Subject: New tracked hydrodemolition robot

We repair bridge decks, car parks and tunnels, and we want our own remote-controlled tracked robot that strips concrete with a high-pressure water jet. It would replace hand lances. We expect to need 25 a year for our branches and partners.

The water comes from our existing pump units: 1,000 bar, 265 l/min, through a hose of 20 mm bore and 40 mm outside diameter. The pump runs only while it receives a 12 V signal. Anything that holds this pressure must stand 2.5 times as much before it bursts.

In one setting the robot should clear a strip at least 1.8 m wide. The jet must lean up to 40 degrees each way along the strip and keep its distance from the surface while it does. Most work is on floors, but the same head must also turn to walls and soffits. For high work we will order extensions later, so leave a way to fit them.

Many decks are weak. Ready for work it may weigh 2.2 t at most, with a mean ground pressure below 35 kPa. It must stow below 1.8 m high and within 2.55 m wide for the road. Over the tracks it should narrow to 1.2 m or less for ramps and stand at least 1.35 m wide for work. It should travel at 1.5 km/h and climb 25 % ramps.

Sites are wet, gritty and without electricity, and a shift is eight hours without refuelling. A stop on the machine or the transmitter must halt movement and water without relying on software.

This is a premium machine: reliability comes before price, but we do compare offers.

**Design reasoning**

**What the jet asks for**

I start with the water. At 1,000 bar it leaves at √(2 × 10⁸ / 1,000) = 447 m/s, and 265 l/min is 4.42 kg/s, so the jet pushes back with 4.42 × 447 = 1,975 N. I design for 2,000 N. It pushes up on a floor, back from a wall and down from a soffit, where it adds to the head's weight.

A folding boom is the obvious carrier. I estimate rotator, head and lance at 400 kg. Held 2 m ahead of the front idlers, with the jet pushing down, they tip with 7.8 + 4 = 11.8 kN m. At the 2.2 t limit the other 1,800 kg, centred 635 mm behind the idlers, hold 11.2 kN m. The boom loses. I put a short upright mast on the deck, the engine behind it as ballast, and a cross beam in front along which the jet travels.

Batteries lose too. An average of 9 kW for eight hours is 72 kWh, or nearly 500 kg of cells. An 18 kW diesel drives a 54 l/min pump, and every axis is hydraulic.

**Covering the strip**

The beam is 2,000 mm long. With a carriage 334 mm wide between two 10 mm end flanges, that leaves 1,646 mm of travel, too little with an upright jet. The lean supplies the rest. At 30 degrees the carriage turns back 40 mm early, at 783 mm from the middle, and the nozzle reaches 450 × tan 30° = 260 mm further. The strip is 2.09 m.

Keeping the distance at 44 degrees lengthens the lance from 450 to 450 / cos 44°, or about 625 mm, below its swivel, so the feed travels 175 mm. A 4.5 mm eccentric on a 65 mm lever rocks the lance 4 degrees each way.

The beam is a 100 x 100 x 5 tube standing on its corner. Four rollers with 90 degree grooves then hold it up, down, forward and back; a tube lying flat would need separate side rollers. Recirculating guides dislike this grit. A rack drives the carriage at 500 mm/s. A screw of 6 mm lead would have to turn at 5,000 rpm.

With the jet at the end of travel, 386 mm outside the beam's arm, bending is only 770 N m, or about 19 MPa. The danger is local: arms and tilt lugs end in the middle of bare 5 mm faces. Three 20 mm diaphragms inside carry their moments into all four walls.

**Holding 1,000 bar**

The lance is cold-drawn 316 tube, 30 outside and 10 bore, ordered to yield at 690 MPa. The bore's hoop stress is 100 × (9 + 1) / (9 − 1) = 125 MPa. Cones bored inside the ends would thin the wall under the threads, so I cone the outside. The thinnest wall that no seat supports, where the cone leaves its seat, is 5 mm. It becomes fully plastic at 1.155 × 690 × ln 2 = 552 MPa, 5,520 bar. Each lance is proof tested at 1,500 bar.

**Standing on weak decks**

Two 250 mm rubber tracks with 1,270 mm between wheel centres spread 18.6 kN over 0.635 m², which is 29 kPa. Each track slides out 240 mm on two 80 x 80 x 6 tubes, staggered so that left and right pass each other. At full spread 320 mm stays in the sleeves. The track's middle is then 360 mm outside the sleeve, which gives 45 MPa with the weight shared, and 180 MPa if one tube carries the whole machine. S355 takes that.

**Force on each axis**

- Travel: a 25 % ramp needs 4.5 kN; the drives give 2 × 1,500 / 0.135 = 22 kN.
- Spread: dragging half the weight sideways at a friction of 1 takes 9.3 kN of 18.
- Mast slide: jet, ramp and pad friction take an estimated 6 kN of 13.
- Mast tilt, used for fitting sections: an estimated 4 kN m of 6.1.
- Lift: an estimated 590 kg plus the jet is 7.8 kN of 10.
- Side shift: the jet gives up to 2 kN when the head is turned sideways, pad friction comes on top, and the screw gives 10.
- Rotation: the jet's line passes at most 0.86 m from the axis, so 1.7 kN m of 3.0; the rest carries the off-centre carriage.
- Head tilt: 0.8 kN m from the jet and an estimated 0.65 from weight, of 2.2.
- Traverse: 2,000 × sin 44° = 1.4 kN, plus an estimated 1 kN of weight when the beam stands upright, of 3.5.
- Attack angle: the jet passes through the axis, so the 200 N m only moves the lance unit.
- Feed: 2 kN of 4.
- Oscillator: an estimated 3 N m of 20.

Holding valves, a self-locking screw and worm, or brakes hold the positioning axes without oil pressure. The feed cylinder has a holding valve too, for without it the lance could sink onto a hand at the nozzle after a stop. Only the oscillator has nothing to hold it.

**Making 25 a year**

That number doesn't pay for casting tools. Most loaded plates are laser-cut S355, posts and rails are sawn stock, and most covers and the tanks are folded S235, as are the 8 mm centre frame and the track channels. Flat blanks and straight cuts leave the fitting to welding jigs, and paired pin holes are reamed in line after welding. Parts around the lance are stainless, with bronze under the feed slide. Pads on mast and side shift are acetal, some of them on shims. The engine cover is aluminium so that it lifts off by hand. Engine, travel drives, slewing drive, cylinders, motors and valves are bought.

**Hoses, wires and the stop**

The trailing water hose is clamped to the lift carriage, so its drag stays off the swivel. From the swivel, on a raised arm, 3 m of hose bows over to the lance. The oil hoses for lift carriage and head pass through bulkhead unions into four sleeves, whose spare length for a taller mast is coiled over saddles.

The stop circuits drop two relays in series. Those cut the valves, fuel and pump-run signal by copper alone. A third relay switches the water in normal work and closes only on a fresh start.

**Building and servicing it**

The track units slide into the frame first. Then come the deck, cabinet, tanks, engine and mast. The lift carriage is lowered over the mast, followed by the rotator, beam, lance carriage and hood. The engine cover and its tail pipe go on last. Racks and skirts unscrew, and worn pads pull out with their pegs. The mast already has a bolted joint, where longer sections go in.

**Check against the brief**

- Mass: 1,900 kg, met by estimate; to be weighed. Ground pressure: 29 kPa, met as a mean.
- Height: 1,575 mm without the first mast section, met for the mast; the lance hose can bow higher, so it must be strapped down or taken off for the road. Road width: 2.33 m over the side skirts with the head centred, met.
- Width over tracks: 1,030 to 1,510 mm, met. The hose arm and the head overhang the narrow setting.
- Strip 2.09 m and lean 44 degrees: met. Distance is held over the whole lean, but at 44 degrees no feed is left to follow the cut down.
- Walls and soffits: walls partly met, soffits missed. On the short mast, with the beam level, the nozzle reaches a wall only between 1.23 and 1.61 m up. With its rubber skirts the head sweeps a radius of √(1,167² + 739²) = 1,381 mm, but its axis rises only to 1,140, so it can't turn over to a soffit. Each machine therefore needs a first mast section at least 241 mm long. I set it at 20 teeth of the lift's rack, 20 × 5π = 314 mm, which leaves 73 mm under the skirts. The beam could then also stand upright, and the jet reach walls from about 0.2 to 2.5 m up. The machine then stands 1,889 mm high, so the section must come off for the road. Its posts, joints and rack have still to be designed. At a working height of 6 m the jet's push would reach 12 kN m, about what the machine's weight can hold, so each extension needs its own stability check. One for 6 m must bring stabilisers, whose reach has to be worked out, whose feet must be broad enough for weak decks and whose mass counts too.
- Way to fit extensions: met, by the mast's bolted joint and the spare hose length.
- Speed: 2 km/h, met; it takes 52 of the pump's 54 l/min, so other axes slow down meanwhile. Ramp: force met, stability to be tested.
- Eight hours: about 47 l of fuel at some 3 l/h, met by estimate.
- Bursting: met for the lance; swivel, hoses, couplings, nozzle and nozzle nut need their suppliers' certificates.
- Stop without software: met in the wiring for the machine's own button. The transmitter's stop also depends on the bought radio receiver and its two stop relays, so that needs the supplier's certificate and a test.
- Wet and grit: not shown. The cabinet's doors have foam seals, but it needs a spray test, and suppliers must confirm the sealing of motors, bearings and sensors.
- Price: not costed; made parts, bought units and assembly have to be priced before you can compare offers.

Some points stay open. The lance clears the hood's slot by only about 3 mm at its worst pose. The tolerances of hood, beam and lance have to be summed there, and the slot widened if they use that up. Two hoses run very close to edges, at a saddle and at the nut bracket, and need watching. Both must be clamped clear of those edges over the full travel, for a chafed pressure hose can burst. That is missed so far: the clamps' places have to be worked out from the way both hoses bend at the ends of lift and side shift. The lowest mast rungs see the largest stress swings, so their welds go on the inspection list. A proven fatigue life is missing: it must be worked out from the stress swing in those welds as the jet crosses the strip, from 1.04 m on one side to 1.04 m on the other, and thicker rungs fitted if it falls short.

The model below has no clamps at those two edges, no first mast section and no stabilisers yet. I hold its release for the hose clamps, the slot's tolerances, the rung sum and the first mast section; the stabilisers can follow with the tall extension.

design.py (build123d, millimetres) builds the pieces and their assembly, and ends with product, the parts list, where each made piece names the folder of its shop programs. Its other words: bodies: what moves as one, the first standing still; joins: how the copies of a body hold; joints: a tree, each at 0 in the pose drawn; flexible: thin and springy; stops: copies that meet at the end of a range; loops: pins that close a linkage; couples: gears, screws, belts and cables; cables: drawn only; order: each copy with the way it comes from, and how far; show: about six seconds of the product at work; bends: pressed aside as the other moves; in_place: wound, tied or threaded where it sits; carries: the load of its use; yearly: how many are made in a year; spec: the ratings, loads, sizes and flows of such a product; drives: what moves each axis; tools: tool points with their payload; unit: two parts of one bought reducer or screw. Part 1 of 7:

FILE: design.py
"""Tracked hydrodemolition robot: a diesel-hydraulic carrier with a mast, a rotator, a roller beam and an oscillating water lance.

x is the machine's right, y its front, z up; the origin lies on the floor amid the tracks.
"""
import math
from collections import namedtuple

from build123d import *


SIDES = RIGHT, LEFT = 1, -1
SPREAD = {RIGHT: 140, LEFT: 50}
SHIFT, TRAVERSE, LEAN, FEED = 120, 804, 18, 23

# Travel of the axes
SPREAD_TRAVEL, SLIDE_TRAVEL, MAST_TILT, LIFT_TRAVEL, SHIFT_TRAVEL, HEAD_TILT, LEAN_LIMIT, FEED_TRAVEL = 240, 250, 30, 380, 800, 90, 44, 175

# Stock and shop practice
SHEET, BEND_R = 3, 3
LUG_T, LUG_PLAY = 12, 0.5
CLEAR = {4: 4.5, 5: 5.5, 6: 6.6, 8: 9, 10: 11, 12: 13.5, 16: 17.5, 20: 20.5}
SINK = {10: 22.8}  # for ISO 10642 heads
PITCH = {4: 0.7, 5: 0.8, 6: 1, 8: 1.25, 10: 1.5, 12: 1.75, 16: 2}
PAD_D, PAD_T, PAD_PEG, PAD_PEG_L, PAD_TIGHT, PAD_GAP = 30, 4.8, 14, 9, 0.08, 5  # wear pads
SIDE_PAD_D, SIDE_PAD_PEG = 20, 10  # in the mast slide's edges
SHIM_T = 1  # under the pads of lift and side shift and under the beam rollers' axles, chosen at assembly
WASHER = (13, 24, 2.5)  # ISO 7089 M12
CLINCH_HOLE = 8.7  # self-clinching nut M6
PIN_HEAD, PIN_COLLAR, PIN_TIP, PIN_TIGHT, PIN_PLAY = 5, 8, 5, 0.04, 0.06
BACKLASH, SEAT_TIGHT, TUBE_WALL = 0.4, 0.02, 5
CIRCLIP = {20: (19, 1.2, 2.6, 4), 25: (23.9, 1.2, 3, 4.4)}  # DIN 471: groove, thickness, width, lugs

# Rubber tracks and their frames
TRACK_X, TRACK_W, WHEEL_Y, AXLE_Z = 390, 250, 635, 180
BELT_IN, CARCASS, TRACK_LINKS, TRACK_LUGS, LINK_D = 135, 25, 72, 48, 16
SPROCKET_TEETH, SPROCKET_R, SPROCKET_T, SPROCKET_PCD, SPROCKET_SCREWS = 18, 148, 20, 184, 9
HUB_D, DRIVE_PILOT, DRIVE_PCD, DRIVE_SCREWS, DRIVE_FACE = 160, 140, 175, 8, -45
CHANNEL_W, CHANNEL_T, CHANNEL_Z, CHANNEL_H, CHANNEL_Y = 180, 6, 120, 135, (-425, 710)
RAIL_W, RAIL_T, ROLLER_SCREW_X = 36, 15, 76
ROLLER_D, ROLLER_Z, ROLLER_Y = 92, 90, [-355 + 195 * k for k in range(5)]
END_T, RING_T, GUSSET_T, GUSSET_Z = 15, 15, 8, 75
HATCH_Y, HATCH_Z, HATCH_L, HATCH_H, HATCH_SCREW = -92, 172, 365, 90, 168
STOP_Y, STOP_T = 100, 12  # the tensioner's abutment
YOKE_T, YOKE_Y, YOKE_SCREWS = 20, 440, [(-60, 568), (60, 568), (0, 460)]
IDLER_BLOCK_TOP, IDLER_PLAY, IDLER_GUIDE = 23.5, 0.5, (36, 190, 12)

# Centre frame and deck
TUB_W, TUB_T, TUB_R, TUB_Z, TUB_Y = 460, 8, 10, 95, (-570, 660)
TUB_IN, NOSE = TUB_W / 2 - TUB_T, [(560, 118), (660, 250)]
DECK_Z, DECK_T, DECK_W, DECK_R, DECK_Y, TONGUE_W, TONGUE_Y = 455, 8, 980, 10, (-760, 480), 480, (-850, 660)
UNDER_DECK, LIP, FLAP = DECK_Z - DECK_T, 30, 100
SPREAD_Z, SPREAD_TUBE, SPREAD_WALL, SPREAD_TUBE_L, SLEEVE, SLEEVE_WALL, SLEEVE_L = 172, 80, 6, 590, 90, 4.5, 540
SPREAD_TUBE_Y = {RIGHT: (-300, 300), LEFT: (-195, 405)}  # staggered
SPREAD_RAM_Y, RAM_LUG = {RIGHT: -20, LEFT: 125}, 40
SLEEVE_NIPPLE_X, NIPPLE_PROUD = SLEEVE_L / 2 - 18, 1.5  # the taper thread tightens short of the hexagon
HAND_HOLES, HAND_HOLE_Z, FLOOR_HOLE, FLOOR_HOLE_X = [(-385, -255), (-70, 180)], (285, 410), 100, 152  # to the cylinders' pins
SUMP_DRAIN, DRAIN_HOLE = (-120, -430), 60  # a hose reaches the engine's drain cock from below
LASHING_X, LASHING_Z, LASHING_REACH = 208, {1: 340, -1: 175}, 45  # on the nose and the tail
TOP_RAIL_W, TOP_RAIL_T, BEARER_W, BEARER_L = 40, 20, 35, 580
BOLT_X, DECK_BOLT_Y, WAY_Y, WAY_L, WAY_BOLTS = TUB_IN - TOP_RAIL_W / 2, (-530, -330, -130), 335, 650, (-285, -95, 95, 285)
OUTRIGGER_Y, CROSS_Y, CROSS_H, CROSS_T, SLIDE_RAM_Z = (-400, 400), -370, 100, 25, 390
HOSE_HOLE, TUB_HOSE, DECK_HOSE, SLIDE_HOSE_Y, EARTH_HOLE_AT = 70, (-480, 220), (135, -118), 60, (0, 100)  # hose ways
BOX_W, BOX_H, BOX_Y, BOX_SCREWS = 330, 220, (-842, -575), [(s * 185, y) for s in SIDES for y in (-810, -620)]
BOX_LID_SCREWS, BATTERY_Y, BATTERY_SCREWS = (-165, -55), -715, [(s * 136, y) for s in SIDES for y in (-60, 60)]
BOX_VENTS, BOX_VENT_STEP, BOX_VENT, BOX_VENT_Z = 7, 40, (8, 80), -150

# Housing; heights from the deck, lengths from the bulkhead
BULKHEAD_Y, HOUSING_W, CHAMFER, HOUSING_H, CREASE_H, APRON_FOOT = -765, 980, 150, 777, 195, (350, -90)
COVER_L, COVER_FLAT, COVER_FRONT_H, ROOF_LIP = 690, 260, 640, 22
ROOF_SCREW_H, ROOF_SCREW_X = HOUSING_H - 15, (-240, 0, 240)
BULKHEAD_SCREW_X, BULKHEAD_SCREW_Y, LOOM_HOLE = (-440, -150, 150, 440), 25, (0, 700)
Door = namedtuple("Door", "width height hinges lock")
REAR_DOOR, CORNER_DOOR = Door(347, 430, 140, 302), Door(161, 462, 182, 116)
REAR_HINGE, CORNER_HINGE = (-52, 531), (75, 519)
SEAL_T, SEAL_FREE, SEAL_W, OPENING_IN, HINGE_UP, HINGE_SCREWS = 5, 7, 8, (30, 14), 16, ((-13, 14), (-14, 14))
LOCK_D, STOP_BUTTON = 22, (76, 175)
GRILLE, GRILLE_AT, GRILLE_SLOTS, GRILLE_SCREW = 404, (402, 405), 12, 192
EXHAUST_AT, TAIL_PCD, TAIL_FLANGE_T, TAIL_PIPE, LATCH_Y, KEEPER_H, LATCH_FOOT = (275, 705), 68, 5, (45, 2, 60), (37, 662), 238, 17
TAIL_INSIDE = 50  # the tail pipe reaches in over the silencer's outlet, and is drawn off before the cover is lifted
FILLER_HOLE, HANDLE_X, HANDLE_RUN, HANDLE_SCREWS = 130, 300, 150, [(0, -60), (0, 60)]  # in the cover's top and on its slope
BLUE_AT, AMBER_AT, AERIAL_AT = (378, -44), (381, 68), (290, -40)
BEACON_PLATE = [(245, -92), (390, -92), (432, -50), (432, -6), (245, -6)]
MANIFOLD_X, MANIFOLD_W, MANIFOLD_H, UNION_D, LEAD_HOLE_H = 330, 100, 200, 18, 180
MANIFOLD_HOLES = [(x, 45 + 34 * k) for x in (-20, 20) for k in range(4)]
MANIFOLD_FOOT = [(-30, -26), (30, -26)]
MANIFOLD_SCREWS = [(s * MANIFOLD_X + x, BULKHEAD_Y + COVER_L + y) for s in SIDES for x, y in MANIFOLD_FOOT]

# Engine room and cabinet
TANK, TANK_X, TANK_GAP, TANK_FOOT_T, TANK_FOOT_X, TANK_FOOT_Y, TANK_TAB = (450, 180, 620), 245, 10, 12, 120, 200, 25
TANK_SCREWS = [(s * TANK_X + k * TANK_FOOT_X, BULKHEAD_Y + TANK_GAP + TANK_FOOT_Y) for s in SIDES for k in SIDES]
TANK_FILLER, TANK_PORT, TANK_OUTLET, BOSS_D, BOSS_L, BOSS_THREAD, BOSS_PITCH = (-130, 90), (110, 90), (45, 50), 52, 18, 33, 2
PORT_RECESS = (35.4, 3.1, 15)  # for the O-ring of an ISO 6149 port M33 x 2: mouth, depth, angle
TANK_DRAIN = (0, 90)
FILLERS, TANK_DRAINS = [[(s * TANK_X + x, TANK_GAP + y) for s in SIDES] for x, y in (TANK_FILLER, TANK_DRAIN)]
ENGINE_AT, ENGINE_FEET, MOUNT_H, BELL_X = (0, -345, 680), [(x, y) for x in (-150, 80) for y in (-160, 160)], 30, 190
SILENCER_D, SILENCER_X, SILENCER_DROP, RISER_X, RISER_D, RISER_TOP, OUTLET_D, LAGGING = 120, (-20, 330), 30, 40, 44, 370, 34, 12
SAE_A_PILOT, SAE_A_BOLTS = 82.55, 106.4  # SAE J744 A flange
STAND_X, STAND_Y, STAND_W, STAND_H, COOLER_H, COOLER_SCREW, STAND_SCREWS = 465, -360, 390, 610, 410, 175, [(-24, -150), (-24, 150)]
STAND_FEET = [(s * (STAND_X + x), STAND_Y + y) for s in SIDES for x, y in STAND_SCREWS]
VALVES_X, VALVES_Y, VALVE_SECTIONS, VALVE_STEP, VALVE_H, VALVE_SCREWS = 340, -310, 8, 32, 75, [(x, y) for x in (-70, 70) for y in (-140, 140)]
VALVE_FEET = [(s * VALVES_X + x, VALVES_Y + y) for s in SIDES for x, y in VALVE_SCREWS]
CONTROLLER_AT, CONTROLLER_SCREWS = (125, 580), [(x, z) for x in (-108, 108) for z in (-55, 55)]
RECEIVER_AT, RECEIVER_SCREWS = (-290, 590), [(-70, 0), (70, 0)]
ISOLATOR_AT, ISOLATOR_SCREWS = (350, 450), [(-45, 0), (45, 0)]
ENGINE_RELAYS_AT, ENGINE_RELAYS_SCREWS = (345, 590), [(-60, 0), (60, 0)]
BOARD_AT, BOARD, BOARD_R, BOARD_T, STANDOFF_D, STANDOFF_H = (125, 390), (160, 100), 3, 1.6, 7.1, 9
BOARD_PLUGS = {"supply": (68, 5), "controller": (-58, 12), "stop button": (-70, -12), "receiver": (-58, -12),
               "pump unit": (-62, -33), "fuel solenoid": (-46, -33), "left bank": (-28, -33), "right bank": (-10, -33), "fan": (22, -33), "blue beacon": (43, -33), "amber beacon": (59, -33)}
BOARD_SCREWS = [(x, y) for x in (-74, 0, 74) for y in (-44, 44)]
BATTERY_LEAD, PUMP_LEAD_HOLE = (0, -50), (50, -32)

# Mast slide and mast
MAST_Y, MAST_W, MAST_TOP, MAST_JOINT, POST, POST_WALL, RUNG, RUNG_WALL = 255, 320, 1575, 1362, 60, 6, 40, 3
POST_AT, RUNG_AT = (MAST_W - POST) / 2, MAST_W / 2 - POST + RUNG / 2
SLIDE_T, SLIDE_W, SLIDE_L, SLIDE_PADS = 20, 2 * (TUB_IN - TOP_RAIL_W - PAD_GAP), 380, [(s * 164, y) for s in SIDES for y in (-160, 135)]
SIDE_PAD_Y = (-135, -110, 110, 160)
SLIDE_Z, WAY_H, CAP_W, CAP_T, SLIDE_LUG_Y = DECK_Z + PAD_GAP, SLIDE_T + 2 * PAD_GAP, 75, 12, 112
FOOT_X, FOOT_LUG, TONGUE_T, TONGUE_R, SHOE_T = 120, 45, 20, 35, 10
FOOT_Z = SLIDE_Z + SLIDE_T + FOOT_LUG
POST_Z = FOOT_Z + TONGUE_R + SHOE_T
RUNG_Z, TOP_RUNG_Z, TIE_Z, TIE_T = (630, 960, 1325), 1399, (1526, 1570), 10
MAST_BOLT_X, MAST_SLEEVE, SPIGOT, SPIGOT_L = 25, (20, 3), 46, 120
MAST_RAM_FOOT, MAST_RAM_Y, BRIDGE_W, BRIDGE_T = (180, FOOT_Z), 317, 80, 25
BRIDGE_Z = RUNG_Z[-1] - RUNG / 2 - BRIDGE_T
LIFT_MODULE, LIFT_TEETH, LIFT_RACK, LIFT_RACK_TEETH = 5, 17, 30, (42, 13)
RACK_SEAT_L, RACK_SEAT_T, RACK_SEATS = 75, 10, ((4, 12, 22, 34), (7,))  # in teeth from each rack's foot
SEAT_SCREWS = [k * 1.5 * math.pi * LIFT_MODULE for k in SIDES]  # each behind a tooth

# Lift carriage and side shift; heights from the rotator's axis, lengths from the mast's middle
ROTATOR_Z, LIFT_T, LIFT_Z, LIFT_Y, LIFT_W, LIFT_TOP = 760, 10, (-90, 420), (-277, 245), 540, 490
CHEEK_IN, FOLLOWER_D, FOLLOWER_SEAT, FOLLOWER_BOSS, GUIDE_Z = MAST_W / 2 + PAD_GAP + SHIM_T, 52, 24, 42, (-40, 370)
END_SWITCH_AT = (POST_AT, MAST_TOP - ROTATOR_Z - LIFT_TRAVEL + 10)  # sees the mast's top go by 10 before the stop
STOP_W, STOP_BLOCK_T, STOP_LUG_H, STOP_SCREWS = 80, 20, 40, [(-22, 0), (22, 0)]  # the lift's stops
TOP_STOP_Z = TIE_Z[0] - TIE_T / 2 - STOP_BLOCK_T
FOLLOWER_Y, LIFT_FLANGE, LIFT_COVER_Y, LIFT_COVER_Z, LIFT_BACK_SCREWS = (MAST_W + FOLLOWER_D) / 2, 95, 190, (-50, 60, 170), [(x, z) for x in (-120, 120) for z in (-40, 360)]
RACK_X, RACK_BACK = POST_AT - POST / 2 - LIFT_RACK / 2, -RUNG_AT - RUNG / 2
LIFT_PINION = (RACK_BACK - LIFT_RACK + LIFT_MODULE - LIFT_MODULE * LIFT_TEETH / 2, 165)
GEARBOX_SCREWS = [(y, z) for y in (-48, 48) for z in (-48, 48)]
HOSE_SADDLE_L, HOSE_SADDLE, HOSE_SADDLE_Z = 200, [(-170, -75), (-80, 0), (80, 0), (170, -75)], 468
WATER_HOSE_D, HOSE_CLAMP, HOSE_CLAMP_Z, HOSE_CLAMP_SCREW = 40, (71, 30, 58), -6, 26  # DIN 3015-1 group 5
SHIFT_Z, SHIFT_L, SHIFT_TUBE, SHIFT_TUBE_Z, SHIFT_BAR, SHIFT_H, SHIFT_END_T = 52, 1040, (150, 60), 90, (20, 80), 310, 10
SHIFT_BACK = LIFT_Y[1] + LIFT_T
SHIFT_FRONT = SHIFT_BACK + SHIFT_TUBE[0] + SHIFT_BAR[0]
SCREW_Y, SCREW_D, SCREW_LEAD, SHIFT_MOTOR_X, NUT_X, NUT_PCD, SCREW_CAP_PCD = 362, 36, 6, -410, 70, 58, 96
JOURNAL_END = SHIFT_L / 2 + SHIFT_END_T + 14.1
NUT_BODY, NUT_FLANGE_T, NUT_SCREW, NUT_FLOAT = 44, 11.8, (8, 12), 1  # the nut floats on ISO 7379 shoulder screws
SADDLE_T, SADDLE_W, SADDLE_BLOCK, KEEPER_T, SADDLE_PAD_X, SADDLE_PAD_Z, KEEPER_SCREW_X = 20, 240, SHIFT_BAR[0] + 2 * (PAD_GAP + SHIM_T), 15, 103, 138, (-70, -25, 25, 70)
KEEPER_SCREW_Z = SHIFT_H / 2 + PAD_GAP + SADDLE_BLOCK / 2
ARM_FOOT, ARM_REACH, ARM_D, ARM_WALL, ARM_PAD_T, ARM_PLATE_T, ARM_SCREWS = (325, 318), (300, 155, 383), 42, 5, 12, 8, [(13, 40), (-40, 13), (-13, -40), (40, -13)]

# Rotator and head tilt; from the rotator's axis and the face of its ring
ROTATOR_D, ROTATOR_L, ROTATOR_PCD, ROTATOR_BOLTS, WORM_Z = 530, 80, 495, range(-30, 211, 30), -215
DISC_D, DISC_T, DISC_PCD, DISC_BOLTS = 450, 15, 390, (0, 60, 90, 120, 180, 210, 240, 300, 330)
CROSS_TUBE, CROSS_TUBE_Z, CROSS_TUBE_L = 70, 115, 940
PIVOT, PIVOT_X, PIVOT_ARM_T, LEVER_T, LEVER_PIN, TILT_LUG = (127, 70), 437, 20, 20, (85, -380), (35, -110)

# Beam and hood; from the beam's middle
BEAM_FROM_PIVOT, BEAM_L, BEAM, BEAM_WALL, BEAM_R, FLANGE_T = (138, -128), 2000, 100, 5, 10, 10
BEAM_TIP = BEAM / math.sqrt(2)
BEAM_CORNER = BEAM_TIP - BEAM_R * (math.sqrt(2) - 1)
DIAPHRAGM_X, DIAPHRAGM_T, DIAPHRAGM_PLAY, DIAPHRAGM_CROP = (0, PIVOT_X, -PIVOT_X), 20, 1, 14  # in the beam, behind its lugs and arms
PLUG_WELD_D, PLUG_WELD_AT = 16, 40  # from the beam's front and rear corners
TRAVERSE_MODULE, TRAVERSE_TEETH, TRAVERSE_RACK, TRAVERSE_RACK_TEETH = 4, 17, 25, 140
LEDGE_W, LEDGE_T, LEDGE_Y = 24, 10, BEAM_TIP - TRAVERSE_RACK / 2  # the rack's seat
RACK_SCREW_X, RACK_SCREW_Y = [170 * k for k in range(-5, 6)], 7.5  # from the rack's back
BUFFER_AT, BUFFER_D, BUFFER_H, BUFFER_SQUEEZE = (106, -12), 30, 20, 4
HOOD_END_T, HOOD_BOLTS, HOOD_TOP, SLOT_W, SLOT_RIM = 6, [(40, z) for z in (-110, -220, -330)], -397, 90, 20
LANCE_Y = 262  # the slot in the hood and the lance in it
HOOD_REAR = [(-170, -632), (-75, -422), (-48, HOOD_TOP), (LANCE_Y - SLOT_W / 2, HOOD_TOP)]  # no rim here, where the feed cylinder's anchor swings by
HOOD_FRONT = [(LANCE_Y + SLOT_W / 2, HOOD_TOP + SLOT_RIM), (LANCE_Y + SLOT_W / 2, HOOD_TOP), (555, HOOD_TOP), (615, -462), (615, -605), (650, -630)]
SIDE_COVER, SIDE_COVER_W, SIDE_TABS = [(-155, -608), (-62, -407), (195, -407), (605, -608)], 62, ((1, 0.45), (2, 0.68))
SKIRT_T, SKIRT_W, SKIRT_FLARE, STRIP_W, STRIP_T, SKIRT_LIP, SKIRT_EDGE = 8, (96, 128, 112), 35, 25, 6, 36, 14
LONG_SKIRT_SCREWS, SIDE_SKIRT_SCREWS = [275 * k - 962.5 for k in range(8)], (-330, -110, 110, 330)
SLOT_LIP_T, SLOT_LIP_REACH = 3, SLOT_W / 2 + 32  # from its screws to the slot's middle

# Lance carriage; from the beam's middle
CARRIAGE_Y, CARRIAGE_T, CARRIAGE_W, WHEEL_X, WHEEL_Z = 97, 15, 334, 123, 88
VEE_D, VEE_W, VEE_APEX, VEE_ROOT, VEE_BORE, VEE_BEARING = 84, 64, WHEEL_Z - BEAM_TIP, 7, 28, (25, 52, 15)  # bearings 6205
VEE_RELIEF = (45, 1)  # frees the bearings' inner rings
AXLE_D, AXLE_PLAY, AXLE_BODY, AXLE_LAND, AXLE_SHOULDER, AXLE_BOLT, AXLE_THREAD_L = 25, 0.01, 50, (32, 2), CARRIAGE_Y - SHIM_T - VEE_W / 2, 16, 26
AXLE_L = AXLE_SHOULDER + VEE_W + 5
TRAVERSE_TRAVEL = BEAM_L - 2 * FLANGE_T - CARRIAGE_W
TRAVERSE_PINION_Y = BEAM_CORNER + TRAVERSE_RACK - TRAVERSE_MODULE + TRAVERSE_MODULE * TRAVERSE_TEETH / 2
MOTOR_SHELF_Z, MOTOR_SHELF_W, MOTOR_SHELF_T = 35, 150, 12
PINION_FACE, PINION_HUB, HUB_WALL, HUB_FILLET, KEYWAY_R = 28, 14, 12, 2, 0.6
SHAFT_D, LIFT_SHAFT_D, KEYS = 25, 32, {16: (5, 2.3), 25: (8, 3.3), 32: (10, 3.3)}  # DIN 6885: width, depth in the hub
SWIVEL_Z, ACTUATOR_SCREWS, SWIVEL_PCD = -197, [(x, z) for x in (-55, 55) for z in (-75, 30)], 62

# Lance unit; from the swivel's axis
SWING_Y, SWING_T, SWING_W, SWING_Z = 135, 12, 120, (-150, 160)
FEED_T, FEED_W, FEED_H, FEED_PLAY, GIB_HOOK, GIB_SCREWS = 10, 170, 130, 0.1, 11, (72, (-40, 0, 40))
LINER_T, FEED_NIPPLES = 2, [(-52, 20), (52, 20)]
FEED_Y, FEED_TOP = SWING_Y + SWING_T + FEED_PLAY + LINER_T, SWING_Z[0] + FEED_H / 2 + FEED_TRAVEL
GIB_EDGE = SWING_W / 2 + FEED_PLAY
FEED_RAM_AT, FEED_RAM_SCREW, FEED_BRACKET_T = (72, 207), 27, 15
FORK_IN, FORK_T, CRANK_AT, TRUNNION_Z, THROW, CRANK_X = 32, 10, (197, 41), -35, 4.5, 12
HOLDER, HOLDER_Z, CLAMP_Z = (60, 50), (-35, 85), (25, 65)
LANCE_D, LANCE_BORE, LANCE_Z, LANCE_PITCH, LANCE_END = 30, 10, (-455, 300), 2, 50
NOZZLE_L, NOZZLE_BORE, NOZZLE_HEAD, LANCE_COLLAR = 50, 3.6, 27, (54, 15)
CONE_TIP, CONE_MOUTH, CONE_ANGLES = 14, 20, (59, 60)  # coned and threaded high-pressure joint: the tube's tip, the seat's mouth, and their angles
CONE_SLOPE, CONE_SEAT_SLOPE = [math.tan(math.radians(angle / 2)) for angle in CONE_ANGLES]
CONE_L, CONE_SEAT = (LANCE_D - CONE_TIP) / 2 / CONE_SLOPE, (CONE_MOUTH - CONE_TIP) / 2 / CONE_SEAT_SLOPE
LANCE_NUT_FLATS, LANCE_NUT_REACH, WEEP_D, WEEP_Z = 41, 42, 3, CONE_SEAT + 3  # from the tube's tip
LANCE_FLATS, LANCE_FLATS_L, LANCE_FLATS_Z = 27, 20, LANCE_Z[0] + LANCE_END + 20
LINK_BEARING, LINK_COLLAR, LINK_WASHER = (12, 28, 8), 2, (8.4, 16, 3)  # bearings 6001
LINK_L = math.hypot(THROW, CRANK_AT[1] - TRUNNION_Z)
SMALL_MOTOR_PCD, SMALL_MOTOR_PILOT, SMALL_SHAFT_D, SMALL_SHAFT_L = 45, 31.5, 16, 38

# Grease nipple DIN 71412 A, M6
GREASE_NIPPLE_D = 6  # thread, major diameter
GREASE_NIPPLE_DEEP = 5.5  # length of the thread
GREASE_NIPPLE_AF = 7  # hexagon, across flats
GREASE_NIPPLE_BODY = 3  # height of the hexagon
GREASE_NIPPLE_ANGLE = 0  # the head's lean from the thread's axis
GREASE_NIPPLE_Z = 3  # height at which the head's axis leaves the thread's
GREASE_NIPPLE_OUT = 0  # along the head's axis to its foot
GREASE_NIPPLE_HEAD = 6.5  # diameter of the head's bead, which the coupler grips

# Hydraulic cylinders
Ram = namedtuple("Ram", "bore rod stroke closed pin eye")
SPREAD_RAM = Ram(50, 25, SPREAD_TRAVEL, TRACK_X - CHANNEL_W / 2 + TUB_IN - 2 * RAM_LUG, 20, 25)
SLIDE_RAM = Ram(40, 25, SLIDE_TRAVEL, SLIDE_LUG_Y - CROSS_Y - RAM_LUG, 20, 25)
MAST_RAM = Ram(60, 30, 100, 720, 25, 30)
TILT_RAM = Ram(60, 30, 170, 344, 25, 30)
DOOR_SWING = 100


UP, DOWN, AHEAD, BACK, TO_RIGHT, TO_LEFT = (0, 0, 1), (0, 0, -1), (0, 1, 0), (0, -1, 0), (1, 0, 0), (-1, 0, 0)
CUT = Mode.SUBTRACT


def polar(diameter, angles):
    """Points on a pitch circle: at the angles given, or so many at even steps."""
    angles = [360 * k / angles for k in range(angles)] if isinstance(angles, int) else angles
    return [(diameter / 2 * math.cos(math.radians(a)), diameter / 2 * math.sin(math.radians(a))) for a in angles]


def corners(x, y):
    return [(a * x, b * y) for a in SIDES for b in SIDES]


def moved(points, origin):
    return [(x + origin[0], y + origin[1]) for x, y in points]


def outline(*points, r=0, mode=Mode.ADD):
    """Sketch feature: a polygon whose corners have the radius r, or their own third value."""
    with BuildSketch(mode=Mode.PRIVATE) as polygon:
        Polygon(*[p[:2] for p in points], align=None)
        for x, y, *own in points:
            if radius := (own or [r])[0]:
                fillet(polygon.vertices().sort_by_distance((x, y, 0))[0], radius)
    add(polygon.sketch, mode=mode)


def panel(x0, x1, y0, y1, r=0, mode=Mode.ADD):
    """Sketch feature: a rectangle between its edges."""
    outline((x0, y0), (x1, y0), (x1, y1), (x0, y1), r=r, mode=mode)


def discs(d, *points, mode=Mode.ADD):
    with Locations(*points):
        Circle(d / 2, mode=mode)


def holes(d, *points):
    discs(d, *points, mode=CUT)


def strip(points, t=SHEET, r=BEND_R):
    """Sketch feature: the section of a folded sheet, whose metal lies to the right of the line through the points."""
    line = [Vector(*p) for p in points]
    ways = [(b - a).normalized() for a, b in zip(line, line[1:])]
    face, back = [], []
    for point, before, after in zip(line, [ways[0], *ways], [*ways, ways[-1]]):
        turn = before.cross(after).Z
        inward = (before + after).cross(Vector(UP)) * (t / (1 + before.dot(after)))
        radii = (0, 0) if abs(turn) < 1e-6 else (r, r + t) if turn > 0 else (r + t, r)
        face.append((point.X, point.Y, radii[0]))
        back.append((point.X + inward.X, point.Y + inward.Y, radii[1]))
    outline(*face, *back[::-1])


def hollow(w, h, wall, r):
    """Sketch feature: the section of a rectangular tube."""
    RectangleRounded(w, h, r)
    RectangleRounded(w - 2 * wall, h - 2 * wall, r - wall, mode=CUT)


def fold(plane, a, b, angle, t=SHEET, r=BEND_R):
    """Part feature: a bend that leaves the edge a-b of the flat on plane to its left. Gives the plane of the next flat, from the edge's middle."""
    a, b = plane.from_local_coords(a), plane.from_local_coords(b)
    edge = Plane((a + b) / 2, x_dir=b - a, z_dir=plane.z_dir)
    axis = Axis(edge.from_local_coords((0, 0, t + r if angle > 0 else -r)), edge.x_dir * math.copysign(1, angle))
    root = Face(Wire.make_polygon([a, b, b + plane.z_dir * t, a + plane.z_dir * t]))
    add(Solid.revolve(root, abs(angle), axis))
    swing = lambda v: v.rotate(Axis((0, 0, 0), axis.direction), abs(angle))
    return Plane(axis.position + swing(edge.origin - axis.position), x_dir=edge.x_dir, z_dir=swing(edge.z_dir))


def block(x0, x1, y0, y1, z0, z1, r=0, mode=Mode.ADD):
    """Part feature: a box between its faces, all edges rounded by r."""
    box = Solid.make_box(abs(x1 - x0), abs(y1 - y0), abs(z1 - z0), Plane((min(x0, x1), min(y0, y1), min(z0, z1))))
    add(box.fillet(r, box.edges()) if r else box, mode=mode)


def rod(d, start, end, edge=0, mode=Mode.ADD):
    """Part feature: a cylinder from start to end, its rims chamfered by edge."""
    way = Vector(end) - Vector(start)
    cylinder = Solid.make_cylinder(d / 2, way.length, Plane(start, z_dir=way))
    add(cylinder.chamfer(edge, None, cylinder.edges().filter_by(GeomType.CIRCLE)) if edge else cylinder, mode=mode)


def bore(d, start, end):
    rod(d, start, end, mode=CUT)


def blind_bore(d, start, end):
    """Part feature: a hole that ends in the drill's point."""
    bore(d, start, end)
    add(Solid.make_cone(d / 2, 0, 0.3 * d, Plane(end, z_dir=Vector(end) - Vector(start))), mode=CUT)


def boss(d, z0, z1, at=(0, 0), edge=0, mode=Mode.ADD):
    """Part feature: a cylinder along z."""
    rod(d, (*at, z0), (*at, z1), edge, mode)


def bores(d, z0, z1, points=((0, 0),)):
    for point in points:
        boss(d, z0, z1, point, mode=CUT)


def hexagon(flats, z0, z1):
    """Part feature: a hexagon along z with its corners turned off."""
    prism = Solid.extrude(Face(Wire.make_polygon([(*p, z0) for p in polar(flats * 2 / math.sqrt(3), 6)])), (0, 0, z1 - z0))
    rim = Solid.make_cylinder(0.59 * flats, z1 - z0, Plane.XY.offset(z0))
    add(prism & rim.chamfer(0.07 * flats, None, rim.edges().filter_by(GeomType.CIRCLE)))


def socket(flats, z0, z1):
    add(Solid.extrude(Face(Wire.make_polygon([(*p, z0) for p in polar(flats * 2 / math.sqrt(3), 6)])), (0, 0, z1 - z0)), mode=CUT)


def spot(x, y, z, way=UP, x_way=None):
    """A place whose z points along way."""
    return Location(Plane((x, y, z), x_dir=x_way, z_dir=way))


def across(side):
    return (side, 0, 0)


def facing(side):
    """Turns a piece of the right side round for the left."""
    return Rot(0, 0, 90 - 90 * side)


# Standard parts
HEADS = {4: (7, 7, 2.8, 3), 5: (8.5, 8, 3.5, 4), 6: (10, 10, 4, 5), 8: (13, 13, 5.3, 6), 10: (16, 16, 6.4, 8), 12: (18, 18, 7.5, 10), 16: (24, 24, 10, 14), 20: (30, 30, 12.5, 17)}


def shank(d, length):
    boss(d, -length, 0, edge=0.6)
    boss(d, -1, 0)


def make_hex_bolt(d, length):
    with BuildPart() as bolt:
        shank(d, length)
        hexagon(HEADS[d][1], 0, HEADS[d][2])
    return bolt.part


def make_cap_screw(d, length):
    with BuildPart() as screw:
        shank(d, length)
        boss(HEADS[d][0], 0, d)
        chamfer(screw.edges().sort_by(Axis.Z)[-1], d / 10)
        socket(HEADS[d][3], 0.45 * d, d)
    return screw.part


def make_button_screw(d, length):
    with BuildPart() as screw:
        with BuildSketch(Plane.XZ):
            outline((0, 0), (0.875 * d, 0), (0.875 * d, 0.22 * d, 0.15 * d), (0.42 * d, 0.55 * d), (0, 0.55 * d))
        revolve(axis=Axis.Z)
        shank(d, length)
        socket(0.65 * d, 0.2 * d, d)
    return screw.part


def make_countersunk_screw(d, length):
    with BuildPart() as screw:
        with BuildSketch(Plane.XZ):
            outline((0, 0), (1.12 * d, 0), (d / 2, -0.62 * d), (d / 2, 1 - length), (d / 2 - 1, -length), (0, -length))
        revolve(axis=Axis.Z)
        socket(0.6 * d, -0.44 * d, 0)
    return screw.part


def make_set_screw(d, length):
    with BuildPart() as screw:
        shank(d, length)
        socket(d / 2, -0.4 * length, 0)
    return screw.part


def make_shoulder_screw(d, length):
    """ISO 7379 with an M6 thread; z = 0 is the end of its shoulder."""
    with BuildPart() as screw:
        shank(6, 11)
        boss(d - 0.02, 0, length)
        boss(13, length, length + 5.5, edge=0.4)
        socket(4, length + 2.2, length + 5.5)
    return screw.part


def make_grease_nipple_nipple():
    lean = math.radians(GREASE_NIPPLE_ANGLE)
    along = (math.sin(lean), 0, math.cos(lean))
    with BuildPart() as nipple:
        Cylinder(GREASE_NIPPLE_D / 2, GREASE_NIPPLE_DEEP, align=(Align.CENTER, Align.CENTER, Align.MAX))
        chamfer(nipple.edges().group_by(Axis.Z)[0], 0.6)
        with BuildSketch():
            RegularPolygon(GREASE_NIPPLE_AF / 2, 6, major_radius=False, rotation=30)  # a flat faces +x
        extrude(amount=GREASE_NIPPLE_BODY)
        with BuildSketch(Plane(origin=(0, 0, GREASE_NIPPLE_Z), x_dir=(along[2], 0, -along[0]), z_dir=(0, -1, 0))):  # half the head
            f = GREASE_NIPPLE_OUT
            Polygon((0, 0), (3, 0), (3, f), (2.45, f + 1.4), (2.45, f + 2.8), (GREASE_NIPPLE_HEAD / 2, f + 3.8), (GREASE_NIPPLE_HEAD / 2, f + 4.9), (1.6, f + 7.5), (0, f + 7.5), align=None)
        revolve(axis=Axis((0, 0, GREASE_NIPPLE_Z), along))
        with Locations(Plane(origin=(0, 0, GREASE_NIPPLE_Z), x_dir=(along[2], 0, -along[0]), z_dir=along).offset(GREASE_NIPPLE_OUT + 7.5)):
            Cylinder(1, 1, mode=Mode.SUBTRACT)
            with Locations((0, 0, -0.9)):
                Sphere(0.9)  # the ball that closes it
        with Locations((0, 0, -GREASE_NIPPLE_DEEP)):
            Cylinder(1.25, GREASE_NIPPLE_DEEP + GREASE_NIPPLE_Z, align=(Align.CENTER, Align.CENTER, Align.MIN), mode=Mode.SUBTRACT)
    return nipple.part


def make_lock_nut(d):
    flats, height = HEADS[d][1], {6: 5.2, 8: 6.8, 10: 8.4, 12: 10.8}[d]
    with BuildPart() as nut:
        hexagon(flats, 0, height)
        boss(0.9 * flats, height - 1, height + 0.3 * d, edge=0.6)
        bores(d, 0, 2 * d)
    return nut.part


def make_nut(d, flats, height):
    with BuildPart() as nut:
        hexagon(flats, 0, height)
        bores(d, 0, height)
    return nut.part


def make_clinch_nut():
    with BuildPart() as nut:
        boss(11, 0, 4)
        boss(CLINCH_HOLE, -0.9, 0)
        bores(6, -0.9, 4)
    return nut.part


def make_ring(inside, outside, width):
    with BuildPart() as ring:
        boss(outside, 0, width)
        bores(inside, 0, width)
    return ring.part


def make_bearing_ring(size, outer):
    inside, outside, width = size
    race = inside + 0.318 * (outside - inside)
    return make_ring(race + 0.1, outside, width) if outer else make_ring(inside, race, width)


def make_flanged_bush(inside, outside, length, flange, t):
    with BuildPart() as bush:
        boss(flange, 0, t)
        boss(outside, t - length, 0)
        bores(inside, -length, t)
    return bush.part


def make_circlip(d):
    groove, t, width, lug = CIRCLIP[d]
    with BuildPart() as clip:
        with BuildSketch():
            discs(groove + 1.6 * width, (0, 0.2 * width))
            panel(-6, 6, -groove / 2 - lug, 0, r=1)
            holes(groove, (0, 0))
            panel(-1.8, 1.8, -d, 0, mode=CUT)
            holes(2, *[(s * 3.9, 1.3 - groove / 2 - lug + 0.9) for s in SIDES])
        extrude(amount=t)
    return clip.part


def make_barrel(ram):
    """Cylinder barrel along x from its pin, with a load-holding valve and a port on top."""
    neck, base, piston, tube = ram.pin + 4, 14, 32, ram.bore + 10
    front = ram.closed - neck - 6
    with BuildPart() as barrel:
        rod(tube, (neck, 0, 0), (front, 0, 0), edge=2)
        ram_eye(ram, 0, neck)
        block(neck + 10, neck + 70, -15, 15, tube / 2 - 6, tube / 2 + 22, r=2)
        boss(22, tube / 2 - 6, tube / 2 + 10, (front - 35, 0))
        bore(ram.bore, (neck + base, 0, 0), (neck + base + piston + ram.stroke, 0, 0))
        bore(ram.rod + 0.1, (neck + base, 0, 0), (front, 0, 0))
    return barrel.part


def make_piston_rod(ram):
    neck, base, piston = ram.pin + 4, 14, 32
    with BuildPart() as piston_rod:
        rod(ram.bore - 0.1, (neck + base, 0, 0), (neck + base + piston, 0, 0))
        rod(ram.rod, (neck + base, 0, 0), (ram.closed - neck + 1, 0, 0))
        ram_eye(ram, ram.closed, ram.closed - neck)
    return piston_rod.part


def ram_eye(ram, x, shoulder):
    rod(2 * ram.pin, (x, -ram.eye / 2, 0), (x, ram.eye / 2, 0))
    block(x, shoulder, -ram.eye / 2, ram.eye / 2, -0.7 * ram.pin, 0.7 * ram.pin)
    bore(ram.pin + 0.1, (x, -ram.eye, 0), (x, ram.eye, 0))


def make_orbital_motor():
    """100 cm3 orbital motor on an SAE A flange at z = 0, with its brake on top and an encoder; its shaft points down."""
    with BuildPart() as motor:
        with BuildSketch():
            outline((-72, 0, 12), (0, -58, 44), (72, 0, 12), (0, 58, 44))
            discs(26, *polar(SAE_A_BOLTS, 2))
            holes(CLEAR[12], *polar(SAE_A_BOLTS, 2))
        extrude(amount=14)
        boss(SAE_A_PILOT, -3, 0)
        boss(76, 14, 110)
        boss(92, 110, 134, edge=1)
        boss(92, 134, 165, edge=1)
        boss(92, 165, 185, edge=5)
        block(-34, 34, -47, 0, 50, 104, r=4)
        for x in (-18, 18):
            rod(22, (x, -47, 78), (x, -62, 78), edge=1)
        for point in polar(62, range(0, 360, 60)):
            boss(13, 185, 191, point)
        rod(16, (0, 30, 40), (0, 52, 40))
        bores(SHAFT_D + 0.1, -3, 40)
    return motor.part


def make_keyed_shaft(d, length):
    """A motor's output shaft with its key toward x, standing out downward by length."""
    key = KEYS[d]
    with BuildPart() as shaft:
        boss(d, -length, 39.9, edge=0.8)
        block(0, d / 2 + key[1] - 0.3, -key[0] / 2, key[0] / 2, 3 - length, 3 - length + 1.1 * d, r=KEYWAY_R)
    return shaft.part


def make_small_motor():
    """32 cm3 orbital motor, face mounted at z = 0, with an encoder; its shaft points down."""
    with BuildPart() as motor:
        boss(60, 0, 58, edge=1)
        boss(60, 58, 76, edge=1)
        boss(60, 76, 96, edge=2)
        boss(SMALL_MOTOR_PILOT, -3, 0)
        for x in (-14, 14):
            boss(18, 96, 104, (x, 0))
        bores(6, 0, 12, polar(SMALL_MOTOR_PCD, 3))
        bores(SMALL_SHAFT_D + 0.1, -3, 40)
    return motor.part


# Pieces that serve in several places
def pad(d, peg_d):
    with BuildPart() as part:
        with BuildSketch(Plane.XZ):
            peg = (peg_d + PAD_TIGHT) / 2
            outline((0, PAD_T), (d / 2 - 1, PAD_T), (d / 2, PAD_T - 1), (d / 2, 0), (peg, 0), (peg, 1 - PAD_PEG_L), (peg - 0.6, -PAD_PEG_L), (0, -PAD_PEG_L))
        revolve(axis=Axis.Z)
    return part.part


def make_wear_pad():
    return pad(PAD_D, PAD_PEG)


def make_side_pad():
    return pad(SIDE_PAD_D, SIDE_PAD_PEG)


def grip(inner, t=LUG_T):
    """Width over a pair of lugs round an eye of that width."""
    return inner + 2 * (LUG_PLAY + t)


def pin(d, length):
    """A headed pin: a drive fit in the first lug keeps it from turning, and a circlip lies just beyond the second."""
    groove, t = CIRCLIP[d][:2]
    with BuildPart() as part:
        boss(d + PIN_COLLAR, 0, PIN_HEAD)
        boss(d - PIN_PLAY, -length - PIN_TIP - t, 0)
        chamfer([part.edges().sort_by(Axis.Z)[k] for k in (0, -1)], 1)
        boss(d + PIN_TIGHT, 1 - LUG_T, 0)
        with BuildSketch(Plane.XZ):
            panel(groove / 2, d, -length - 0.4 - t, -length - 0.3)
        revolve(axis=Axis.Z, mode=CUT)
    return part.part


def make_small_ram_pin():
    return pin(SPREAD_RAM.pin, grip(SPREAD_RAM.eye))


def make_large_ram_pin():
    return pin(MAST_RAM.pin, grip(MAST_RAM.eye))


def make_lever_pin():
    return pin(TILT_RAM.pin, grip(TILT_RAM.eye, LEVER_T))


def make_pivot_pin():
    return pin(MAST_RAM.pin, grip(TONGUE_T))


def lug(d, reach, r, foot, t=LUG_T):
    """An eye plate round its pin along z; its foot lies at y = -reach."""
    with BuildPart() as part:
        with BuildSketch():
            outline((-foot / 2, -reach), (foot / 2, -reach), (r, 0), (-r, 0))
            Circle(r)
            holes(d, (0, 0))
        extrude(amount=t / 2, both=True)
    return part.part


def make_ram_lug():
    return lug(SPREAD_RAM.pin, RAM_LUG, 24, 64)


def make_mast_lug():
    return lug(MAST_RAM.pin, FOOT_LUG, 27, 76)


def make_lashing_lug():
    """For chains and towing; a crane's slings go round the four spread tubes, under a spreader."""
    return lug(36, LASHING_REACH, 36, 90, 20)


def gear_outline(module, teeth):
    """Sketch feature: involute teeth of 20 degrees, one on the x axis."""
    pitch = module * teeth / 2
    base, root, tip = pitch * math.cos(math.radians(20)), pitch - 1.25 * module, pitch + module
    involute = lambda r: math.tan(a := math.acos(min(base / r, 1))) - a
    half = lambda r: (math.pi * module / 2 - BACKLASH) / (2 * pitch) + involute(pitch) - involute(r)
    radii = [base + (tip - base) * (k / 5) ** 1.5 for k in range(6)]
    point = lambda r, a: Vector(r * math.cos(a), r * math.sin(a))
    edges = []
    for k in range(teeth):
        a, step = 2 * math.pi * k / teeth, 2 * math.pi / teeth
        rise, fall = [point(r, a - half(r)) for r in radii], [point(r, a + half(r)) for r in radii[::-1]]
        feet = [point(root, a - half(base)), point(root, a + half(base)), point(root, a + step - half(base))]
        edges += [Edge.make_line(feet[0], rise[0]), Edge.make_spline(rise), Edge.make_three_point_arc(rise[-1], point(tip, a), fall[0]),
                  Edge.make_spline(fall), Edge.make_line(fall[-1], feet[1]), Edge.make_three_point_arc(feet[1], point(root, a + step / 2), feet[2])]
    face = Face(Wire(edges))
    add(face.fillet_2d(module / 2, [v for v in face.vertices() if Vector(v).length < root + 0.01]))


def pinion(module, teeth, d):
    """A keyed pinion along z, its teeth about z = 0 and its hub above; a set screw bears on the shaft opposite the key."""
    hub, key = d + 2 * HUB_WALL, KEYS[d]
    with BuildPart() as part:
        with BuildSketch():
            gear_outline(module, teeth)
        extrude(amount=PINION_FACE / 2, both=True)
        boss(hub, PINION_FACE / 2, PINION_FACE / 2 + PINION_HUB)
        fillet(part.edges().filter_by(lambda edge: edge.is_closed).sort_by(Axis.Z)[0], HUB_FILLET)
        bores(d, -PINION_FACE, PINION_FACE + PINION_HUB)
        with BuildSketch():
            panel(0, d / 2 + key[1], -key[0] / 2, key[0] / 2, r=KEYWAY_R)
        extrude(amount=PINION_FACE + PINION_HUB, both=True, mode=CUT)
        bore(8, (0, 0, (PINION_FACE + PINION_HUB) / 2), (-hub, 0, (PINION_FACE + PINION_HUB) / 2))
    return part.part


def rack(module, teeth, side):
    """A square rack along x, teeth up, its back on z = 0; it begins and ends in the middle of a gap."""
    pitch, line, slope = math.pi * module, side - module, math.tan(math.radians(20))
    flank = [(pitch / 4 - 1.25 * module * slope, line - 1.25 * module), (pitch / 4 + module * slope, side)]
    tooth = flank + [(pitch - x, z) for x, z in flank[::-1]]
    half = pitch * teeth / 2
    with BuildPart() as part:
        with BuildSketch(Plane.XZ):
            Polygon((half, flank[0][1]), (half, 0), (-half, 0), (-half, flank[0][1]), *[(x + k * pitch - half, z) for k in range(teeth) for x, z in tooth], align=None)
        extrude(amount=side / 2, both=True)
    return part.part


def tube(w, h, wall, length):
    """A length of rectangular tube along z, about its middle."""
    with BuildPart() as part:
        with BuildSketch():
            hollow(w, h, wall, 2 * wall)
        extrude(amount=length / 2, both=True)
    return part.part


def flat(w, length, t, *drilled, r=0):
    """A plate on z = 0, w along x; drilled: pairs of a diameter and its points."""
    with BuildPart() as part:
        with BuildSketch():
            panel(-w / 2, w / 2, -length / 2, length / 2, r=r)
            for d, points in drilled:
                holes(d, *points)
        extrude(amount=t)
    return part.part


# Tracks
def round_track(share):
    """A place on the belt's inner face, from its rearmost point over the top; z points outward."""
    arc = math.pi * BELT_IN
    half, run = divmod(share * 2 * (2 * WHEEL_Y + arc) + arc / 2, 2 * WHEEL_Y + arc)
    bent = min(run, arc)
    return Rot(180 * half, 0, 0) * Pos(0, run - bent - WHEEL_Y, 0) * Rot(180 - math.degrees(bent / BELT_IN), 0, 0) * Pos(0, 0, BELT_IN)

def make_rubber_track():
    tread = [(20, -25), (62, -25), (88, -11), (135, -11), (135, 31), (80, 31), (54, 21), (20, 21)]
    lugs = []
    for side in SIDES:
        with BuildPart() as cleat:
            with BuildSketch(Plane.XY.offset(CARCASS - 7)):
                outline(*[(side * x, y) for x, y in tread[::side]])
            extrude(amount=30, taper=10)
        lugs += [round_track((k + 0.25 * side) / TRACK_LUGS) * cleat.part for k in range(TRACK_LUGS)]
    with BuildPart() as link:
        rod(LINK_D, (-20, 0, 0), (20, 0, 0))
        with BuildSketch(Plane.YZ.offset(16), Plane.YZ.offset(-38)):
            outline((-12, 10), (-12, -2), (-6, -21), (6, -21), (12, -2), (12, 10))
        extrude(amount=22)
    with BuildPart() as envelope:
        with BuildSketch(Plane.YZ):
            SlotCenterToCenter(2 * WHEEL_Y, 2 * AXLE_Z)
        extrude(amount=TRACK_W / 2, both=True)
        chamfer([e for k in (0, -1) for e in envelope.edges().group_by(Axis.X)[k]], 14)
    with BuildPart() as track:
        with BuildSketch(Plane.YZ):
            SlotCenterToCenter(2 * WHEEL_Y, 2 * (BELT_IN + CARCASS))
            SlotCenterToCenter(2 * WHEEL_Y, 2 * BELT_IN, mode=CUT)
        extrude(amount=TRACK_W / 2 + 3, both=True)
        add(lugs)
        add(envelope.part, mode=Mode.INTERSECT)
        with Locations(*[round_track((k + 0.5) / TRACK_LINKS) for k in range(TRACK_LINKS)]):
            Box(28, 28, 3 * CARCASS, mode=CUT)
        add([round_track(k / TRACK_LINKS) * link.part for k in range(TRACK_LINKS)])
    return track.part


def track_channel(side):
    """Open below for the rollers, sloped on top to shed rubble, with the tensioner's hatch on its outer side."""
    w, h = CHANNEL_W / 2, CHANNEL_H
    with BuildPart() as channel:
        with BuildSketch(Plane.XZ.offset(-CHANNEL_Y[1])):
            strip([(-w, 0), (-w, h - 32), (-w + 40, h), (w - 40, h), (w, h - 32), (w, 0)], CHANNEL_T, 8)
        extrude(amount=CHANNEL_Y[1] - CHANNEL_Y[0])
        block(-18, 18, WHEEL_Y - BELT_IN - 5, CHANNEL_Y[1], h - 10, h, mode=CUT)
        with BuildSketch(Plane.YZ.offset(side * w)):
            with Locations((HATCH_Y, HATCH_Z - CHANNEL_Z - 6)):
                RectangleRounded(HATCH_L - 65, 50, 12)
            discs(6, *[(HATCH_Y + s * HATCH_SCREW, HATCH_Z - CHANNEL_Z) for s in SIDES])
            panel(CHANNEL_Y[1] - 45, CHANNEL_Y[1], AXLE_Z - CHANNEL_Z - 6, AXLE_Z - CHANNEL_Z + 6)
        extrude(amount=-side * CHANNEL_T, mode=CUT)
    return channel.part


def make_right_track_channel():
    return track_channel(RIGHT)


def make_left_track_channel():
    return track_channel(LEFT)


def make_roller_rail():
    middle = sum(CHANNEL_Y) / 2
    return flat(RAIL_W, CHANNEL_Y[1] - CHANNEL_Y[0], RAIL_T, (10, [(0, y - middle) for y in ROLLER_Y]))


def make_idler_guide():
    """Holds the idler's slide block down on its rail."""
    return flat(*IDLER_GUIDE)


def make_track_end_plate():
    return flat(CHANNEL_W + 16, 210, END_T, r=8)


def make_drive_ring():
    reach = WHEEL_Y + CHANNEL_Y[0] - END_T
    with BuildPart() as ring:
        with BuildSketch():
            panel(0, reach, -105, 105)
            Circle(105)
            holes(DRIVE_PILOT, (0, 0))
            holes(CLEAR[10], *polar(DRIVE_PCD, DRIVE_SCREWS))
        extrude(amount=RING_T / 2, both=True)
    return ring.part


def make_drive_gusset():
    with BuildPart() as gusset:
        with BuildSketch():
            outline((0, 0), (125, 0), (125, 14), (28, 30, 15), (18, 56), (0, 56))
        extrude(amount=GUSSET_T / 2, both=True)
    return gusset.part


def make_tensioner_stop():
    w, h = CHANNEL_W / 2 - CHANNEL_T, CHANNEL_H - CHANNEL_T
    with BuildPart() as stop:
        with BuildSketch(Plane.XZ):
            outline((-w, 0), (w, 0), (w, h - 36), (w - 42, h), (42 - w, h), (-w, h - 36))
            holes(CLEAR[20], (0, AXLE_Z - CHANNEL_Z))
        extrude(amount=STOP_T)
    return stop.part


def make_spread_tube():
    return tube(SPREAD_TUBE, SPREAD_TUBE, SPREAD_WALL, SPREAD_TUBE_L)


def make_track_hatch():
    return flat(HATCH_L, HATCH_H, SHEET, (CLEAR[6], [(s * HATCH_SCREW, 0) for s in SIDES]), r=6)


def make_travel_motor():
    """The fixed half of a travel drive, along z from the sprocket's plane outward."""
    with BuildPart() as motor:
        boss(198, DRIVE_FACE, -27, edge=1)
        boss(DRIVE_PILOT - 0.1, -105, DRIVE_FACE)
        block(-48, 48, -48, 48, -138, -105, r=8)
        boss(110, -27, 80)
        bores(10, DRIVE_FACE, -29, polar(DRIVE_PCD, DRIVE_SCREWS))
    return motor.part


def make_travel_hub():
    with BuildPart() as hub:
        boss(204, -26.8, -SPROCKET_T / 2, edge=1)
        boss(HUB_D - 0.1, -SPROCKET_T / 2, 98)
        boss(HUB_D - 0.1, 98, 112, edge=3)
        bores(110.1, -27, 80.1)
        bores(10, -27, -SPROCKET_T / 2, polar(SPROCKET_PCD, SPROCKET_SCREWS))
        bores(16, 108, 112, polar(90, 2))
    return hub.part


def make_sprocket():
    root = BELT_IN - LINK_D / 2
    with BuildSketch() as gap:
        outline((root, -7, 6), (SPROCKET_R + 2, -19.5), (SPROCKET_R + 2, 19.5), (root, 7, 6))
    with BuildPart() as sprocket:
        with BuildSketch():
            Circle(SPROCKET_R)
            with PolarLocations(0, SPROCKET_TEETH, 90):
                add(gap.sketch, mode=CUT)
            holes(HUB_D, (0, 0))
            holes(CLEAR[10], *polar(SPROCKET_PCD, SPROCKET_SCREWS))
        extrude(amount=SPROCKET_T / 2, both=True)
    return sprocket.part


def make_roller_shaft():
    top = CHANNEL_Z - RAIL_T - ROLLER_Z
    with BuildPart() as shaft:
        rod(25, (-62, 0, 0), (62, 0, 0))
        for side in SIDES:
            block(side * 56.2, side * 92, -16, 16, -12, top)
            bores(CLEAR[10], -20, 20, [(side * ROLLER_SCREW_X, 0)])
    return shaft.part


def make_track_roller():
    with BuildPart() as roller:
        with BuildSketch():
            half = [(56, 12.55), (56, ROLLER_D / 2 - 2), (54, ROLLER_D / 2), (41, ROLLER_D / 2), (39, 22)]
            outline(*half, *[(-x, r) for x, r in half[::-1]])
        revolve(axis=Axis.X)
    return roller.part


def make_idler():
    rim = BELT_IN - LINK_D / 2
    with BuildPart() as idler:
        with BuildSketch():
            half = [(37.8, 17.55), (37.8, 40), (10, 48), (10, rim - 24), (14, rim - 20), (14, rim)]
            outline(*half, *[(-x, r) for x, r in half[::-1]])
        revolve(axis=Axis.X)
    return idler.part


def make_idler_axle():
    """The axle with its two slide blocks, which run between the rails and the guides above them."""
    with BuildPart() as axle:
        rod(35, (-40, 0, 0), (40, 0, 0))
        for side in SIDES:
            block(side * 38, side * (CHANNEL_W / 2 - CHANNEL_T - 0.5), -42, 42, CHANNEL_Z - AXLE_Z, IDLER_BLOCK_TOP)
            block(side * 42, side * 78, -88, -42, -YOKE_T / 2 - 20, -YOKE_T / 2)
        bores(12, -40, 0, moved(YOKE_SCREWS[:2], (0, -WHEEL_Y)))
    return axle.part


def make_idler_yoke():
    with BuildPart() as yoke:
        with BuildSketch():
            half = [(40, 0, 10), (79, 50, 20), (79, 152), (41, 152), (41, 55, 14)]
            outline(*half, *[(-p[0], *p[1:]) for p in half[::-1]])
            holes(CLEAR[12], *moved(YOKE_SCREWS, (0, -YOKE_Y)))
        extrude(amount=YOKE_T / 2, both=True)
    return yoke.part


def make_track_tensioner():
    """Grease cylinder and recoil spring, along y from the abutment to the yoke."""
    length = YOKE_Y - STOP_Y
    with BuildPart() as tensioner:
        rod(20, (0, -34, 0), (0, 0, 0))
        rod(8, (0, -44, 0), (0, -34, 0))
        rod(52, (0, 0, 0), (0, length, 0))
        for y in range(90, length - 20, 26):
            rod(88, (0, y, 0), (0, y + 16, 0), edge=5)
        block(-20, 20, length - 2, length + 40, -YOKE_T / 2 - 20, -YOKE_T / 2)
        bores(12, -40, 0, moved(YOKE_SCREWS[2:], (0, -STOP_Y)))
    return tensioner.part


# Centre frame and deck
def make_centre_frame():
    w, h = TUB_W / 2, UNDER_DECK - TUB_Z
    with BuildPart() as tub:
        with BuildSketch(Plane.XZ.offset(-TUB_Y[1])):
            strip([(w, h), (w, 0), (-w, 0), (-w, h)], TUB_T, TUB_R)
        extrude(amount=TUB_Y[1] - TUB_Y[0])
        with BuildSketch(Plane.YZ.offset(-w)):
            with Locations((0, -TUB_Z)):
                outline((NOSE[0][0], 0), *NOSE, (TUB_Y[1], 0))
                with Locations(*[(y, SPREAD_Z) for side in SIDES for y in SPREAD_TUBE_Y[side]]):
                    RectangleRounded(SLEEVE + 0.4, SLEEVE + 0.4, 2 * SLEEVE_WALL)
                discs(HOSE_HOLE, TUB_HOSE)
                for ends in HAND_HOLES:
                    panel(*ends, *HAND_HOLE_Z, r=35)
        extrude(amount=TUB_W, mode=CUT)
        for side in SIDES:
            with BuildSketch(Plane.YZ.offset(side * w)):
                with Locations((SPREAD_RAM_Y[side], SPREAD_Z - TUB_Z)):
                    RectangleRounded(120, 72, 12)
            extrude(amount=-side * TUB_T, mode=CUT)
        with BuildSketch():
            with Locations(*[(-side * FLOOR_HOLE_X, SPREAD_RAM_Y[side]) for side in SIDES]):
                RectangleRounded(FLOOR_HOLE, FLOOR_HOLE, 30)
            discs(DRAIN_HOLE, SUMP_DRAIN)
        extrude(amount=TUB_T, mode=CUT)
    return tub.part
